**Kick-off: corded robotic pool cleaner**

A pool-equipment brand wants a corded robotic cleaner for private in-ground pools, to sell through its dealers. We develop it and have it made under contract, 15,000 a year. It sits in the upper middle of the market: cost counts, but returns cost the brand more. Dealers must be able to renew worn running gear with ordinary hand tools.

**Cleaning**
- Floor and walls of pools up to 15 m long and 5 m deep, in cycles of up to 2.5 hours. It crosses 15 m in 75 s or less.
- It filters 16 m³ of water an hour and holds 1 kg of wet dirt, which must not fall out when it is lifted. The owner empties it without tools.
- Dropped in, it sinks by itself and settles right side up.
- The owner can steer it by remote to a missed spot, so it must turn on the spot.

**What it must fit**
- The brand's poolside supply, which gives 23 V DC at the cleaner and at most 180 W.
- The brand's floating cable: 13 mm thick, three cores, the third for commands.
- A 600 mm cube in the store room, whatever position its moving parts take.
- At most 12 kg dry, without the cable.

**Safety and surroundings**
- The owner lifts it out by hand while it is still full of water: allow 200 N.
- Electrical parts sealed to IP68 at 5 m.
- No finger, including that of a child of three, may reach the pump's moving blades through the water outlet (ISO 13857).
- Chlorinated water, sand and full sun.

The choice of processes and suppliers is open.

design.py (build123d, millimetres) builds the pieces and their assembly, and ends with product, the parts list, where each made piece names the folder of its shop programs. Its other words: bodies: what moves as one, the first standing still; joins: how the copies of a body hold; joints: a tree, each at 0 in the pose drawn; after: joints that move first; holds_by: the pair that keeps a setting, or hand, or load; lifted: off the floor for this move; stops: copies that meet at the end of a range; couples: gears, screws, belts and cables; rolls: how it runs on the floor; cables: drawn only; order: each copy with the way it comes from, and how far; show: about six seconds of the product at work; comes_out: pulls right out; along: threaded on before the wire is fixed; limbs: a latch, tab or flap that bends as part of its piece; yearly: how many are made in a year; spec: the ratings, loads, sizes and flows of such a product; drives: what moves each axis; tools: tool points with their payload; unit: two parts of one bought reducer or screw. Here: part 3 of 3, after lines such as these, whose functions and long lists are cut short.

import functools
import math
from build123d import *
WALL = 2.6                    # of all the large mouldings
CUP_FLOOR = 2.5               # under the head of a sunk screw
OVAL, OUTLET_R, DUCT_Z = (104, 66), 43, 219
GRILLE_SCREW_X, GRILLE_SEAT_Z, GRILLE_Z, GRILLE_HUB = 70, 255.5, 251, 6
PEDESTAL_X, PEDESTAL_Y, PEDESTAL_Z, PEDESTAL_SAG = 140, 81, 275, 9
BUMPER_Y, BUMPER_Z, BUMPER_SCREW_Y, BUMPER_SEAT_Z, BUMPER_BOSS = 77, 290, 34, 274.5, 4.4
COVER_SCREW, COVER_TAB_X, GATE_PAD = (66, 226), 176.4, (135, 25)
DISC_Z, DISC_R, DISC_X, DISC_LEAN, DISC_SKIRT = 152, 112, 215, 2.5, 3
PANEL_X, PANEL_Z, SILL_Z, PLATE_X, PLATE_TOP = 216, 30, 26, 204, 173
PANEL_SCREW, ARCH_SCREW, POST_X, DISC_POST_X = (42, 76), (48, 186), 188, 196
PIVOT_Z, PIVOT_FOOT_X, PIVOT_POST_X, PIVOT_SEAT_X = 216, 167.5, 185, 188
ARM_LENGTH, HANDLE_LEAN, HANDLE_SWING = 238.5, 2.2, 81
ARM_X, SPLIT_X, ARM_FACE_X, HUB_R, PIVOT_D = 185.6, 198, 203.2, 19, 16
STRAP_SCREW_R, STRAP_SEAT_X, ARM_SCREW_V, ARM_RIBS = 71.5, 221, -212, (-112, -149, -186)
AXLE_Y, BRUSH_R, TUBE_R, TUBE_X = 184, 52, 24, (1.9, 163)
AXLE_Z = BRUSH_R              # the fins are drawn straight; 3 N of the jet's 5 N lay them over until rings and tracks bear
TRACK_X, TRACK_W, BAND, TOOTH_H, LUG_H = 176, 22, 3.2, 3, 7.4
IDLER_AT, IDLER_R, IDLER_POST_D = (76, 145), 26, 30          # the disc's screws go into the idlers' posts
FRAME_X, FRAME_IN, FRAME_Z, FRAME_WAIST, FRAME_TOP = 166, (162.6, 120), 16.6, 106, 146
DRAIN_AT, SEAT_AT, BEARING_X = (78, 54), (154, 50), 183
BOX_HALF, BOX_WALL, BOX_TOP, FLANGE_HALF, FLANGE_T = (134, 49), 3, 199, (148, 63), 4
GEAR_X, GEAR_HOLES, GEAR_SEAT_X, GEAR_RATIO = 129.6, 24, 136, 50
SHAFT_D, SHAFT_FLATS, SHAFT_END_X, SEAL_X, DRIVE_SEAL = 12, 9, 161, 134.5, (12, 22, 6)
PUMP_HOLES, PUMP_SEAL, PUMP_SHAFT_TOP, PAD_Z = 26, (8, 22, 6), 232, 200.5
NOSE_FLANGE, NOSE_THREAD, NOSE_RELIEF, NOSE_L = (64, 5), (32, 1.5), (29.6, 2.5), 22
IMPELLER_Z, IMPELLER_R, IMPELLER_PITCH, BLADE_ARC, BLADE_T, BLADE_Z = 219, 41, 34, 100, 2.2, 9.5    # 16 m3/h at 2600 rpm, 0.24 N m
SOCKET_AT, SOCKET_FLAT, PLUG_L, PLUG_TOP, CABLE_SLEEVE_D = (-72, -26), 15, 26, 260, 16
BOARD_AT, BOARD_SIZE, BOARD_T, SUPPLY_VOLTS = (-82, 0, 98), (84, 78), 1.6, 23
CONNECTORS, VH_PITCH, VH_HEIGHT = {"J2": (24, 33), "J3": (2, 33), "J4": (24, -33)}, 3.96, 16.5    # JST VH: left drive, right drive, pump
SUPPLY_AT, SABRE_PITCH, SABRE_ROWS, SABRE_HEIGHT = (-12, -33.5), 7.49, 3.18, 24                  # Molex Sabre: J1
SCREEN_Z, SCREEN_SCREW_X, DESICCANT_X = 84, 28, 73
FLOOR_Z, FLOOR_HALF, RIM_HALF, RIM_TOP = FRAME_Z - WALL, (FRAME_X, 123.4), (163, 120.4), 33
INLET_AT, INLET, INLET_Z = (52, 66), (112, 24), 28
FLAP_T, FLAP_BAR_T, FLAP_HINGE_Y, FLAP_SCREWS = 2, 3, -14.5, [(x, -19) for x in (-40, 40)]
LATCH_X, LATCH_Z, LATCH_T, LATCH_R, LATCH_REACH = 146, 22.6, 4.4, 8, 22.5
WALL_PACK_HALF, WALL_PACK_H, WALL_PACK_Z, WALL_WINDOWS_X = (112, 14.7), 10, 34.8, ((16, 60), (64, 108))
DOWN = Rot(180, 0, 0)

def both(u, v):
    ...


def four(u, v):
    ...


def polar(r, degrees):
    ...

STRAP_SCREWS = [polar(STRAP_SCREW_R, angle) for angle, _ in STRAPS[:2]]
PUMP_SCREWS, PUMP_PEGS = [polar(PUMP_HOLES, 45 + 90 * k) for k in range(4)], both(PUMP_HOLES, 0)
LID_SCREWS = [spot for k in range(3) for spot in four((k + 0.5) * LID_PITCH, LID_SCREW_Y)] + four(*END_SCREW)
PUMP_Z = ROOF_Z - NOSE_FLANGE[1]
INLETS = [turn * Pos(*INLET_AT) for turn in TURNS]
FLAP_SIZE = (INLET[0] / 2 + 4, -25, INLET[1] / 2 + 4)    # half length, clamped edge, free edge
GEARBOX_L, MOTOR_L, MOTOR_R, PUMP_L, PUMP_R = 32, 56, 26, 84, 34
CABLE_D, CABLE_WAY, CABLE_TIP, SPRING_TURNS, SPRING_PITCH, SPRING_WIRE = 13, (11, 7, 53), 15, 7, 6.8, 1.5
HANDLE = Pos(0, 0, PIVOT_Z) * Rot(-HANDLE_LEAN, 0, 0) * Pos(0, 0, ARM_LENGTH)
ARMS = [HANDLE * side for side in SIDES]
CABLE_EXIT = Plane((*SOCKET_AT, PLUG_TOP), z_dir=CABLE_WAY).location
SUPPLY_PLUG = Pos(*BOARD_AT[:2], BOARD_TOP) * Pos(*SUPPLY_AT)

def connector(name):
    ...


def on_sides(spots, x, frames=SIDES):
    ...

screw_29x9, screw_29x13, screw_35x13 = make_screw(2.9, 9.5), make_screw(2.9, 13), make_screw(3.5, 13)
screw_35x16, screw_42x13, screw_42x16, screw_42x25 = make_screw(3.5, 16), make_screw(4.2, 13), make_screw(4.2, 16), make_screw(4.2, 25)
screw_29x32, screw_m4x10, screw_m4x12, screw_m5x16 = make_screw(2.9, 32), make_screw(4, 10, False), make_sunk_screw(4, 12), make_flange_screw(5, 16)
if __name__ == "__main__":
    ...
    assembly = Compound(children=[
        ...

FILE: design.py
        *[Pos(x, y, FRAME_WAIST + FLANGE_T) * screw_42x16 for x, y in four(*SEAT_AT)],  # Module screw
        *[Pos(x, y, SCREEN_Z) * DOWN * screw_35x13 for x, y in both(SCREEN_SCREW_X, 0)],  # Screen screw
        *[Pos(x, y, BUMPER_SEAT_Z - BUMPER_BOSS) * DOWN * screw_29x13 for x, y in four(PEDESTAL_X, BUMPER_SCREW_Y)],  # Bumper screw
        *[Pos(x, y, GRILLE_SEAT_Z + 2) * screw_35x13 for x, y in both(GRILLE_SCREW_X, 0)],  # Grille screw
        *[place * screw_35x13 for place in on_sides(both(*COVER_SCREW), COVER_TAB_X + WALL)],  # Cover screw
        *[place * screw_42x16 for place in on_sides(both(*PANEL_SCREW), POST_X + CUP_FLOOR)],  # Panel screw
        *[place * screw_35x16 for place in on_sides(both(*ARCH_SCREW), POST_X + CUP_FLOOR)],  # Arch screw
        *[place * screw_42x16 for place in on_sides([(0, PIVOT_Z)], PIVOT_SEAT_X)],  # Pivot screw
        *[place * screw_42x25 for place in on_sides(both(*IDLER_AT), PLATE_X + WALL + CUP_FLOOR)],  # Disc screw
        *[place * screw_29x32 for place in on_sides(STRAP_SCREWS, STRAP_SEAT_X, ARMS)],  # Cage screw
        *[place * screw_29x9 for place in on_sides([(0, ARM_SCREW_V)], SPLIT_X + 2.2, ARMS)],  # Arm screw
    ])


# ---------------------------------------------------------------- product

def copies(name, first, last=None):
    return [f"{name}-{k}" for k in range(first, (last or first) + 1)]


def made(name, material, finish, **more):
    return {name: {"folder": name.lower().replace(" ", "_"), "material": material, "finish": finish, **more}}


def bought(name, what, **more):
    return {name: {"bought": what, **more}}


def thread(male, d, pitch, start, end):
    return {"male": male, "d": d, "pitch": pitch, "from": list(start), "to": list(end)}


def put(names, way=None, travel=None, **more):
    step = {"put": [names] if isinstance(names, str) else names, **more}
    return {**step, "from": list(way), "travel": travel} if way else step


def each_side(name, travel, count=1):
    """The right copies come from the right, the left ones from the left."""
    return [put(copies(name, k * count + 1, (k + 1) * count), (s, 0, 0), travel) for k, s in enumerate((1, -1))]


def sleeves(k):
    """What is stretched onto the tube of a half roller, from the middle outward."""
    return [f"{name}-{k}" for name in ("Brush segment", "Climbing ring", "End brush")]


def half_steps(k, s):
    return {"group": f"half {k}", "steps": [put(f"Roller tube-{k}"), *(put(name, (s, 0, 0), 170) for name in sleeves(k)),
                                            put(f"End cap-{k}", (s, 0, 0), 30), put(f"Guard rim-{k}", (s, 0, 0), 25),
                                            put(f"Centre bush-{k}", (-s, 0, 0), 25)]}


def gearmotor(k):
    return [f"{name}-{k}" for name in ("Gearbox", "Gearbox shaft", "Drive motor", "Drive rotor")]


def lead(d, colour, *points):
    return {"d": d, "finish": f"{colour} plastic", "through": [["frame", list(at), list(way)] for at, way in points]}


def pole(name, k):
    top = SUPPLY_PLUG * Pos((k - 1) * SABRE_PITCH, 0.5, SABRE_HEIGHT) if name == "J1" else connector(name) * Pos((k - 0.5) * VH_PITCH, 0, VH_HEIGHT)
    return tuple(top.position)


def hinge(name, on, at, axis=(1, 0, 0), **more):
    return {"name": name, "type": "hinge", "on": on, "moves": name, "at": list(at), "axis": list(axis), **more}


BLUE, GREY, PALE, WHITE, BLACK = (f"{colour} plastic" for colour in ("#1f2c8f", "#6f7270", "#c4c4bd", "#ebe8df", "#171717"))
GEARMOTOR = f"DC motor 24 V 30 W 3700 rpm with planetary gearbox {GEAR_RATIO}:1, hard-chromed stainless shaft {SHAFT_D} mm"
PUMP_MOTOR = "DC motor 24 V 100 W 3000 rpm with ball bearings, hard-chromed stainless shaft 8 mm"
SOCKET, PLUG = "panel socket 3-pole 20 A IP68, M16 with a flat", "cable plug 3-pole 20 A IP68 with moulded-on sleeve"
CABLE_BLUE, AWG16, AWG20 = "#4458b4 plastic", 2.4, 1.8
UP, UNDER, EAST, WEST = (0, 0, 1), (0, 0, -1), (1, 0, 0), (-1, 0, 0)
HAND = (("right", 1, 1), ("left", 2, -1))
IDLERS = {"right rear idler": (1, 1, 1), "right front idler": (2, 1, -1), "left front idler": (3, -1, -1), "left rear idler": (4, -1, 1)}
ROLLERS = {"right front roller": (1, 1, -1), "right rear roller": (2, 1, 1), "left rear roller": (3, -1, 1), "left front roller": (4, -1, -1)}
BRUSH_HOLDER_X = GEAR_X - GEARBOX_L - MOTOR_L + 5.5

product = {
    "name": "Robotic pool cleaner",
    "yearly": 15000,
    "pieces": {
        **made("Frame", "ABS", "#2b2d33 plastic"), **made("Cover", "ASA", BLUE), **made("Grille", "ASA", BLUE), **made("Bumper", "ASA", BLACK),
        **made("Side panel", "ASA", BLUE), **made("Disc", "ASA", GREY), **made("Slotted arch", "ASA", BLUE),
        **made("Drain diaphragm", "rubber EPDM", "black rubber"), **made("Inner float", "foam", WHITE),    # closed-cell, as are the balls' cores
        **made("Handle bridge", "ASA", BLUE), **made("Arm shell", "ASA", BLUE), **made("Ball cap", "ASA", GREY), **made("Ball body", "ASA", GREY),
        **made("Ball core", "foam", WHITE), **made("Pivot bush", "acetal (POM)", WHITE),
        **made("Track", "TPU", PALE), **made("Drive pulley", "acetal (POM)", WHITE), **made("Hex pin", "PBT-GF30", WHITE),
        **made("Tension pulley", "acetal (POM)", WHITE),
        **made("Roller tube", "ABS", PALE), **made("End cap", "acetal (POM)", WHITE), **made("Centre bush", "acetal (POM)", WHITE),
        **made("Guard rim", "HDPE", WHITE),    # acetal runs on it in sandy water
        **made("Roller axle", "stainless steel 316", "stainless steel"),
        **made("Brush segment", "TPE", PALE), **made("End brush", "TPE", PALE),    # 60 Shore A
        **made("Climbing ring", "foam", WHITE),    # PVA sponge, which soaks full and gives no lift
        **made("Motor box", "PP-GF30", BLACK), **made("Box lid", "PP-GF30", BLACK), **made("Lid gasket", "rubber EPDM", "black rubber"),
        **made("Pump nose", "aluminium 6061-T6", "aluminium"), **made("Cable clamp", "PP-GF30", BLACK),
        **made("Impeller", "PP-GF30", "#e8dcae plastic"), **made("Control board", "FR4", "#1c6b3c plastic"), **made("Screen", "PP", GREY),
        **made("Bottom panel", "ABS", WHITE), **made("Inlet flap", "rubber EPDM", "black rubber"), **made("Flap bar", "ABS", WHITE),
        **made("Filter frame", "ABS", GREY), **made("Latch", "acetal (POM)", GREY),
        **bought("Gearbox", GEARMOTOR, finish="aluminium", grams=340,
                 threads=[thread(False, 5, 0.8, (u, v, 0), (u, v, -8)) for u, v in four(GEAR_HOLES, GEAR_HOLES)]),
        **bought("Gearbox shaft", GEARMOTOR, finish="stainless steel", material="stainless steel 316", grams=150),
        **bought("Drive motor", GEARMOTOR, finish="black paint", grams=340),
        **bought("Drive rotor", GEARMOTOR, finish="copper", grams=170),
        **bought("Pump motor", PUMP_MOTOR, finish="zinc steel", grams=850,
                 threads=[thread(False, 4, 0.7, (x, y, 0), (x, y, -9)) for x, y in PUMP_SCREWS]),
        **bought("Pump rotor", PUMP_MOTOR, finish="stainless steel", material="stainless steel 316", grams=500,
                 threads=[thread(False, 4, 0.7, (0, 0, PUMP_SHAFT_TOP - PUMP_Z), (0, 0, PUMP_SHAFT_TOP - PUMP_Z - 10))]),
        **bought("Drive seal", "pressure shaft lip seal 12 x 22 x 6, 5 bar", finish="black rubber", material="rubber FKM", grams=3),
        **bought("Pump seal", "pressure shaft lip seal BABSL 8 x 22 x 6, 5 bar at 3000 rpm", finish="black rubber", material="rubber FKM", grams=4),
        # the bearings are the 2RS kind, greased for life, with a rubber seal on each side; balls and seals aren't drawn
        **bought("Bearing inner ring", "BEARING 6805", material="stainless steel 316"),
        **bought("Bearing outer ring", "BEARING 6805", material="stainless steel 316"),
        # a header is soldered in and its plug pulls off; each pair is drawn as one piece
        **bought("Supply plug", "Molex Sabre 3-pole header with its keyed plug, 18 A", finish=BLACK, material="PA6", grams=9),
        **bought("Motor plug", "JST VH 2-pole header with its keyed plug, 10 A", finish=WHITE, material="PA6", grams=2),
        **bought("Desiccant", "silica gel packet 25 g", finish="#c9a36b paint", material="paper", grams=25),
        **bought("Cable socket", SOCKET, finish=BLACK, material="PBT-GF30", grams=14,
                 threads=[thread(True, 16, 1.5, (0, 0, 0), (0, 0, -10)), thread(True, 18, 1, (0, 0, 16), (0, 0, 4))]),
        **bought("Socket nut", "lock nut M16 x 1.5", finish=BLACK, material="PA6", grams=2, threads=[thread(False, 16, 1.5, (0, 0, 0), (0, 0, 5))]),
        **bought("Nose nut", "lock nut M32 x 1.5", finish=BLACK, material="PA6-GF30", grams=6,
                 threads=[thread(False, *NOSE_THREAD, (0, 0, 0), (0, 0, 7))]),
        **bought("Cable plug", PLUG, finish=WHITE, material="PBT-GF30", grams=18, threads=[thread(False, 18, 1, (0, 0, 4), (0, 0, 16))]),
        **bought("Cable sleeve", PLUG, finish=CABLE_BLUE, material="TPE", grams=16),
        **bought("Cable spring", "cable bend guard, wire 1.5, 14 inside, 50 long", finish="stainless steel", material="stainless steel 316", grams=5),
        # the medium is 0.5 thick and lets the water through; it is drawn solid
        **bought("Pleat pack", "pleated polyester filter medium 242 x 94 x 20, edges sealed", finish=WHITE, material="polyester", grams=62),
        **bought("Wall pack", "pleated polyester filter medium 224 x 29 x 10, edges sealed", finish=WHITE, material="polyester", grams=14),
        **bought("Socket seal", "ORING 19x1.5", material="rubber EPDM"), **bought("Screw seal", "ORING 5x1.5", material="rubber EPDM"),
        **bought("Nose seal", "ORING 34x2", material="rubber EPDM"), **bought("Friction ring", "ORING 8x1.5", material="rubber EPDM"),
        **bought("Latch washer", "large washer ISO 7093 M4", finish="stainless steel", material="stainless steel 316", grams=1),
        # the M4 and M5 screws have a locking patch; the others form their own thread in the plastic, and it grips them
        **bought("Motor screw", "hexagon flange screw DIN 6921 M5 x 16, plain flange", finish="stainless steel", material="stainless steel 316",
                 grams=4, threads=[thread(True, 5, 0.8, (0, 0, -1.5), (0, 0, -16))]),
        **{name + " screw": {"bought": size, "material": "stainless steel 316", "finish": "stainless steel"} for name, size in {
            "Nose": "ISO10642 M4x12", "Impeller": "ISO7045 M4x10", "Latch": "TAPPING 4.2x13", "Flap": "TAPPING 2.9x13", "Board": "TAPPING 2.9x9.5",
            "Lid": "TAPPING 3.5x16", "Module": "TAPPING 4.2x16", "Screen": "TAPPING 3.5x13", "Bumper": "TAPPING 2.9x13",
            "Grille": "TAPPING 3.5x13", "Cover": "TAPPING 3.5x13", "Panel": "TAPPING 4.2x16", "Arch": "TAPPING 3.5x16",
            "Pivot": "TAPPING 4.2x16", "Disc": "TAPPING 4.2x25", "Cage": "TAPPING 2.9x32", "Arm": "TAPPING 2.9x9.5",
            "Clamp": "TAPPING 3.5x13", "Anchor": "TAPPING 4.2x16"}.items()},
    },
    "bodies": {
        "frame": ["Frame-1"],
        **{f"{hand} drive": [f"{name}-{k}" for name in ("Drive pulley", "Hex pin", "Gearbox shaft", "Bearing outer ring")] for hand, k, _ in HAND},
        **{f"{hand} rotor": [f"Drive rotor-{k}"] for hand, k, _ in HAND},
        **{name: [f"Tension pulley-{k}"] for name, (k, _, _) in IDLERS.items()},
        # the axles lie loose but captive, and are counted with the halves that carry them
        **{name: [*(f"{piece}-{k}" for piece in ("Roller tube", "End cap", "Centre bush")), *sleeves(k),
                  *[f"Roller axle-{k}"] * (sx > 0)] for name, (k, sx, _) in ROLLERS.items()},
        "impeller": ["Impeller-1", "Pump rotor-1", "Impeller screw-1"],
        "handle": ["Handle bridge-1", *(f"{name}-{k}" for name in ("Arm shell", "Ball cap", "Ball body", "Ball core", "Arm screw") for k in (1, 2)),
                   *copies("Cage screw", 1, 4)],
        "filter": ["Bottom panel-1", "Filter frame-1", *copies("Flap screw", 1, 4), *copies("Drain diaphragm", 5, 6),
                   *(f"{name}-{k}" for name in ("Inlet flap", "Flap bar", "Pleat pack", "Wall pack", "Friction ring", "Latch washer",
                                                "Latch screw") for k in (1, 2))],
        **{f"{hand} latch": [f"Latch-{k}"] for hand, k, _ in HAND},
    },

    "joins": [
        *([f"Drain diaphragm-{k}", "Frame-1" if k < 5 else "Bottom panel-1", "snap"] for k in range(1, 7)),
        *([f"Drive seal-{k}", "Motor box-1", "press"] for k in range(1, 5)),
        *([name, "Control board-1", "solder"] for name in ["Supply plug-1", *copies("Motor plug", 1, 3)]),
        *(join for k in (1, 2) for join in (
            [f"Pump seal-{k}", "Pump nose-1", "press"], [f"Cable clamp-{k}", "Cable sleeve-1", "clamp"], [f"Ball cap-{k}", f"Ball body-{k}", "weld"],
            *([f"Bearing outer ring-{k}", f"Drive pulley-{k}", how] for how in ("press", "snap")),
            *([f"{name} pack-{k}", "Filter frame-1", "glue"] for name in ("Pleat", "Wall")))),
        *([name, f"Roller tube-{k}", "press"] for k in range(1, 5) for name in (*sleeves(k), f"End cap-{k}", f"Centre bush-{k}")),
        *([f"Guard rim-{k}", "Frame-1", "snap"] for k in range(1, 5)),
        ["Filter frame-1", "Bottom panel-1", "snap"], ["Desiccant-1", "Box lid-1", "rests"], ["Cable spring-1", "Cable sleeve-1", "press"],
    ],
    "joints": [
        *(hinge(f"{hand} drive", "frame", (s * BEARING_X, 0, DISC_Z)) for hand, _, s in HAND),
        *(hinge(f"{hand} rotor", "frame", (s * (GEAR_X - GEARBOX_L), 0, DISC_Z)) for hand, _, s in HAND),
        *(hinge(name, "frame", (sx * TRACK_X, sy * IDLER_AT[0], IDLER_AT[1])) for name, (_, sx, sy) in IDLERS.items()),
        *(hinge(name, "frame", (sx * TRACK_X, sy * AXLE_Y, AXLE_Z)) for name, (_, sx, sy) in ROLLERS.items()),
        hinge("impeller", "frame", (0, 0, IMPELLER_Z), UP),    # counter-clockwise from above it lifts the water, and its drag tightens its screw
        # under water the balls hold the handle upright, and dry it falls to a stop
        hinge("handle", "frame", (0, 0, PIVOT_Z), range=[HANDLE_LEAN - HANDLE_SWING, HANDLE_LEAN + HANDLE_SWING], holds_by="posed"),
        {"name": "filter", "type": "slide", "on": "frame", "moves": "filter", "at": [0, 0, FLOOR_Z], "axis": list(UNDER), "range": [0, 70],
         "comes_out": True, "lifted": True, "holds_by": ["Latch-1", "Frame-1"], "after": {"right latch": 90, "left latch": 90}},
        *(hinge(f"{hand} latch", "filter", (s * LATCH_X, 0, LATCH_Z), UP, range=[0, 90], holds_by=[f"Friction ring-{k}", f"Latch-{k}"])
          for hand, k, s in HAND),
    ],
    "stops": [
        *({"joint": "handle", "at": HANDLE_LEAN + s * HANDLE_SWING, "between": ["Handle bridge-1", "Slotted arch-1"]} for s in (1, -1)),
        *({"joint": f"{hand} latch", "at": at, "between": [f"Latch-{k}", "Bottom panel-1"]} for hand, k, _ in HAND for at in (0, 90)),
        {"joint": "filter", "at": 0, "between": ["Bottom panel-1", "Frame-1"]},
    ],
    "limbs": [{"name": f"flap {k}", "of": f"Inlet flap-{k}",
               "box": [[-FLAP_SIZE[0] - 1, FLAP_HINGE_Y, -1], [FLAP_SIZE[0] + 1, FLAP_SIZE[2] + 1, FLAP_T + 1]],
               "at": list((inlet * Pos(0, FLAP_HINGE_Y, INLET_Z + FLAP_T / 2)).position), "axis": [s, 0, 0], "range": [0, 45]}
               for inlet, (_, k, s) in zip(INLETS, HAND)],
    "couples": [
        *({"follows": f"{hand} rotor", "drive": f"{hand} drive", "ratio": GEAR_RATIO, "between": [f"Drive rotor-{k}", f"Gearbox shaft-{k}"],
           "unit": True} for hand, k, _ in HAND),
        *({"follows": name, "drive": name.split()[0] + " drive", "between": [f"End cap-{k}", f"Drive pulley-{(k + 1) // 2}"],
           "belt": f"Track-{(k + 1) // 2}"}
          for name, (k, _, _) in ROLLERS.items()),
        *({"follows": name, "drive": name.split()[0] + " drive", "between": [f"Tension pulley-{k}", f"Drive pulley-{(k + 1) // 2}"],
           "belt": f"Track-{(k + 1) // 2}", "crossed": True}
          for name, (k, _, _) in IDLERS.items()),
    ],
    "drives": [
        *({"joint": f"{hand} drive", "by": [f"Drive motor-{k}", f"Drive rotor-{k}"], "rated": 3, "peak": 6, "speed": 400} for hand, k, _ in HAND),
        {"joint": "impeller", "by": ["Pump motor-1", "Pump rotor-1"], "rated": 0.3, "peak": 0.6, "speed": 15900},
    ],
    # as drawn it stands on the brushes; with their fins laid over, rings and tracks bear too
    "rolls": {"along": [0, -1, 0], "driven_by": "right front roller",
              "wheels": [[name, f"Brush segment-{k}"] for name, (k, _, _) in ROLLERS.items()]},
    "tools": [{"on": "Filter frame-1", "at": [0, 0, WALL_PACK_Z], "payload_kg": 1}],
    # Rail 23 V, 7.8 A: from the poolside supply (115 V, 180 W, left out with 18 m of floating cable and its swivel) through the
    #   blue cable (2.5 mm2, which loses 1.3 to 1.8 V), plug and socket (20 A), three AWG 16 leads, J1 (18 A) and a slow 8 A fuse.
    #   The supply's switch is the stop: it cuts this rail. The cable's third core carries the remote's commands.
    # Rail 5 V, 30 mA: from U1, for the pump's gate driver U7. Rail 3.3 V, 15 mA: from U5, for the controller U2,
    #   the gyro and tilt sensor U6, the thermistor R12 and the bridges' references.
    # Left drive: bridge U3 (6 A), J2, two AWG 20 leads. Right drive: bridge U4, J3, two AWG 20 leads.
    #   Each takes 0.6 A running and 1.55 A at its rating, is limited to its peak of 3.05 A, and reports its current to U2.
    # Pump: MOSFET Q1 with a shunt, J4 (10 A), two AWG 16 leads; 3.9 A running, 9.3 A at its peak.
    # The rail carries 5.1 A in a cycle, and 7 A with both drives at their rating. Plugs and leads bear all three peaks, 15.4 A, but U2
    #   keeps the sum under 7.8 A: it starts the motors in turn, slows the pump while a drive peaks, and backs away from a stall.
    #   It stops them at 70 C in the box. The pump's 25 W of loss leave through its nose, and the drives' 10 W through the walls.
    "cables": [
        {"d": CABLE_D, "finish": CABLE_BLUE, "through": [
            ["frame", list((CABLE_EXIT * Pos(0, 0, CABLE_TIP)).position), list(CABLE_WAY)], ["frame", [-61, -19, 309], list(CABLE_WAY)],
            ["frame", [-21, 15, 390], [29, 29, 52]], ["frame", [10.5, 50, 444], [31, 33, 56]], ["frame", [96, 135, 625], [14, 17, 42]]]},
        # each lead has a loop, so that the lid comes down 80 mm before it is unplugged
        *(lead(AWG16, colour, ((SOCKET_AT[0] + u, SOCKET_AT[1] + v, PAD_Z - 14), UNDER), ((-42, y, 170), EAST), ((14, y, 170), EAST),
               ((26, y, 158), UNDER), ((14, y, 146), WEST), ((-66, y, 146), WEST), (pole("J1", 2 - k), UNDER))
          for k, (colour, (u, v), y) in enumerate((("red", polar(4, 30), -36.5), ("white", polar(4, 150), -39.2), ("black", polar(4, 270), -41.9)))),
        *(wire for k, colour in enumerate(("red", "black")) for wire in (
            lead(AWG20, colour, ((-BRUSH_HOLDER_X + 3.6 * k - 1.8, 27.7, DISC_Z + 7), UP), ((-70, 33 + 2.2 * k, 180), WEST),
                 ((-110, 35 + 2.2 * k, 164), UNDER),
                 ((-84, 33 + 2.2 * k, 147), EAST), (pole("J2", k), UNDER)),
            lead(AWG20, colour, ((BRUSH_HOLDER_X + 3.6 * k - 1.8, 27.7, DISC_Z + 7), UP), ((68, 35.2 - 2.2 * k, 178), EAST),
                 ((88, 39.2 - 2.2 * k, 154), UNDER),
                 ((62, 41.2 - 2.2 * k, 134), WEST), ((-62, 41.2 - 2.2 * k, 134), WEST), (pole("J3", k), UNDER)),
            lead(AWG16, colour, ((6, -35.5, PUMP_Z - PUMP_L - 3.2 + 3.4 * k), EAST), ((42, -37 - 2.7 * k, 120), UP),
                 ((26, -38 - 2.7 * k, 134), WEST), ((-42, -37 - 2.7 * k, 134), WEST),
                 (pole("J4", k), UNDER)))),
    ],
    "order": [
        {"group": "lid", "steps": [
            put("Box lid-1"),
            {"group": "board", "steps": [put("Control board-1"), put(["Supply plug-1", *copies("Motor plug", 1, 3)], UP, 10)]},
            put("@board", UP, 20), put(copies("Board screw", 1, 4), UP, 20), put("Desiccant-1", UP, 20), put("Lid gasket-1", UP, 10)]},
        {"group": "nose", "steps": [put("Pump nose-1"), put("Pump seal-1", UNDER, 15), put("Pump seal-2", UP, 15)]},
        {"group": "pump", "steps": [put(["Pump motor-1", "Pump rotor-1"]), put("@nose", UP, 45), put(copies("Nose screw", 1, 4), UP, 20),
                                    put("Nose seal-1", UP, 40)]},
        {"group": "module", "steps": [
            put("Motor box-1"),
            *(put(f"Drive seal-{k}", (1 if k < 3 else -1, 0, 0), 20) for k in range(1, 5)),
            put("Socket seal-1", UP, 20), put("Cable socket-1", UP, 35), put("Socket nut-1", UNDER, 100),
            *(put(gearmotor(k), path=[[-s * 34, 0, 0], [0, 0, -90]]) for _, k, s in HAND),
            *each_side("Screw seal", 10, 4), *each_side("Motor screw", 20, 4), put("@pump", UNDER, 135), put("Nose nut-1", UP, 35),
            put("@lid", UNDER, 30), put(copies("Lid screw", 1, len(LID_SCREWS)), UNDER, 25), put(["Cable plug-1", "Cable sleeve-1"], UP, 20),
            *each_side("Cable clamp", 20), *each_side("Clamp screw", 20), put(copies("Anchor screw", 1, 2), UP, 40),
            put("Impeller-1", UP, 20), put("Impeller screw-1", UP, 20)]},
        *(half_steps(k, sx) for k, sx, _ in ROLLERS.values()),
        *({"group": f"roller {k}", "steps": [put(f"@half {k}"), put(f"Roller axle-{k}", WEST, 175), put(f"@half {5 - k}", WEST, 175)]}
          for k in (1, 2)),
        *({"group": f"pulley {k}", "steps": [put(f"Drive pulley-{k}"), put([f"Bearing outer ring-{k}", f"Bearing inner ring-{k}"], (-s, 0, 0), 25)]}
          for _, k, s in HAND),
        {"group": "cover", "steps": [put("Cover-1"), put(copies("Bumper", 1, 2), UP, 20), put(copies("Bumper screw", 1, 4), UNDER, 60)]},
        *({"group": f"ball {k}", "steps": [put(f"Ball body-{k}"), put(f"Ball core-{k}", (-s, 0, 0), 80), put(f"Ball cap-{k}", (-s, 0, 0), 40)]}
          for _, k, s in HAND),
        {"group": "handle", "steps": [put("Handle bridge-1"), *(put(f"@ball {k}", (s, 0, 0), 130) for _, k, s in HAND),
                                      *each_side("Arm shell", 55), *each_side("Cage screw", 40, 2), *each_side("Arm screw", 15)]},
        {"group": "cartridge", "steps": [put("Filter frame-1"), *(put(name, UNDER, 70) for name in copies("Pleat pack", 1, 2)),
                                         *(put(f"Wall pack-{k}", path=[[0, -s * 5, 0], [0, 0, -40]]) for _, k, s in HAND)]},
        {"group": "bottom", "steps": [put("Bottom panel-1"), put(copies("Inlet flap", 1, 2), UP, 15), put(copies("Flap bar", 1, 2), UP, 15),
                                      put(copies("Flap screw", 1, 4), UP, 20), put(copies("Drain diaphragm", 5, 6), UNDER, 15),
                                      put("@cartridge", UP, 60)]},
        put("Frame-1"), *each_side("Drain diaphragm", 50, 2),
        put("@module", UP, 180), put(copies("Module screw", 1, 4), UP, 170), put(copies("Inner float", 1, 2), UP, 90),
        *each_side("Hex pin", 60), *(put(f"@pulley {k}", (s, 0, 0), 40) for _, k, s in HAND),
        put("@roller 1", (0, -1, 0), 70), put("@roller 2", (0, 1, 0), 70),
        put(copies("Track", 1, 2), in_place="wound"),    # an endless band, looped over the wheels from the side
        *each_side("Tension pulley", 35, 2),
        put("@cover", UP, 170), *each_side("Cover screw", 20, 2), put("Grille-1", UP, 25), put(copies("Grille screw", 1, 2), UP, 20),
        put("Cable spring-1", CABLE_WAY, 20),    # cover, grille and spring slide down the cable
        put("Screen-1", UNDER, 120), put(copies("Screen screw", 1, 2), UNDER, 90),
        *each_side("Side panel", 45), *each_side("Panel screw", 40, 2), *each_side("Slotted arch", 40), *each_side("Arch screw", 40, 2),
        put("@handle", UP, 100), *each_side("Pivot bush", 35), *each_side("Pivot screw", 45), *each_side("Disc", 50), *each_side("Disc screw", 50, 2),
        put("@bottom", UNDER, 70), put(copies("Friction ring", 1, 2), UNDER, 15),
        *(put(f"Latch-{k}", UNDER, 15, turn={"at": [s * LATCH_X, 0, LATCH_Z], "axis": list(UP), "angle": 90}) for _, k, s in HAND),
        put(copies("Latch washer", 1, 2), UNDER, 10), put(copies("Latch screw", 1, 2), UNDER, 20),
    ],
    "show": [
        {"move": {"impeller": 720, "flap 1": 35, "flap 2": 35}, "seconds": 0.8, "steady": True},
        {"move": {"right drive": -400, "left drive": -400, "impeller": 2880, "handle": 70}, "seconds": 2.4},
        {"move": {"right drive": 0, "left drive": 0, "impeller": 5040, "handle": 0}, "seconds": 2.4},
        {"move": {"impeller": 5400, "flap 1": 0, "flap 2": 0}, "seconds": 0.8},
    ],
    "spec": {"size": [483, 472, 524], "grams": 10900, "volts": SUPPLY_VOLTS, "watts": 180, "ip": 68,
             "loads": [{"on": "Handle bridge-1", "newtons": 200, "way": list(UP), "at": list(HANDLE.position)},    # lifted out full of water
                       {"in": "Motor box-1", "bar": 0.5}],    # under 5 m of water it presses from outside
             "flows": [{"of": "water", "in": [*INLET_AT, FLOOR_Z + 2], "out": [0, OUTLET_R - 10, GRILLE_Z - 5], "open": {"flap 1": 45}, "bore": 6}]},
}
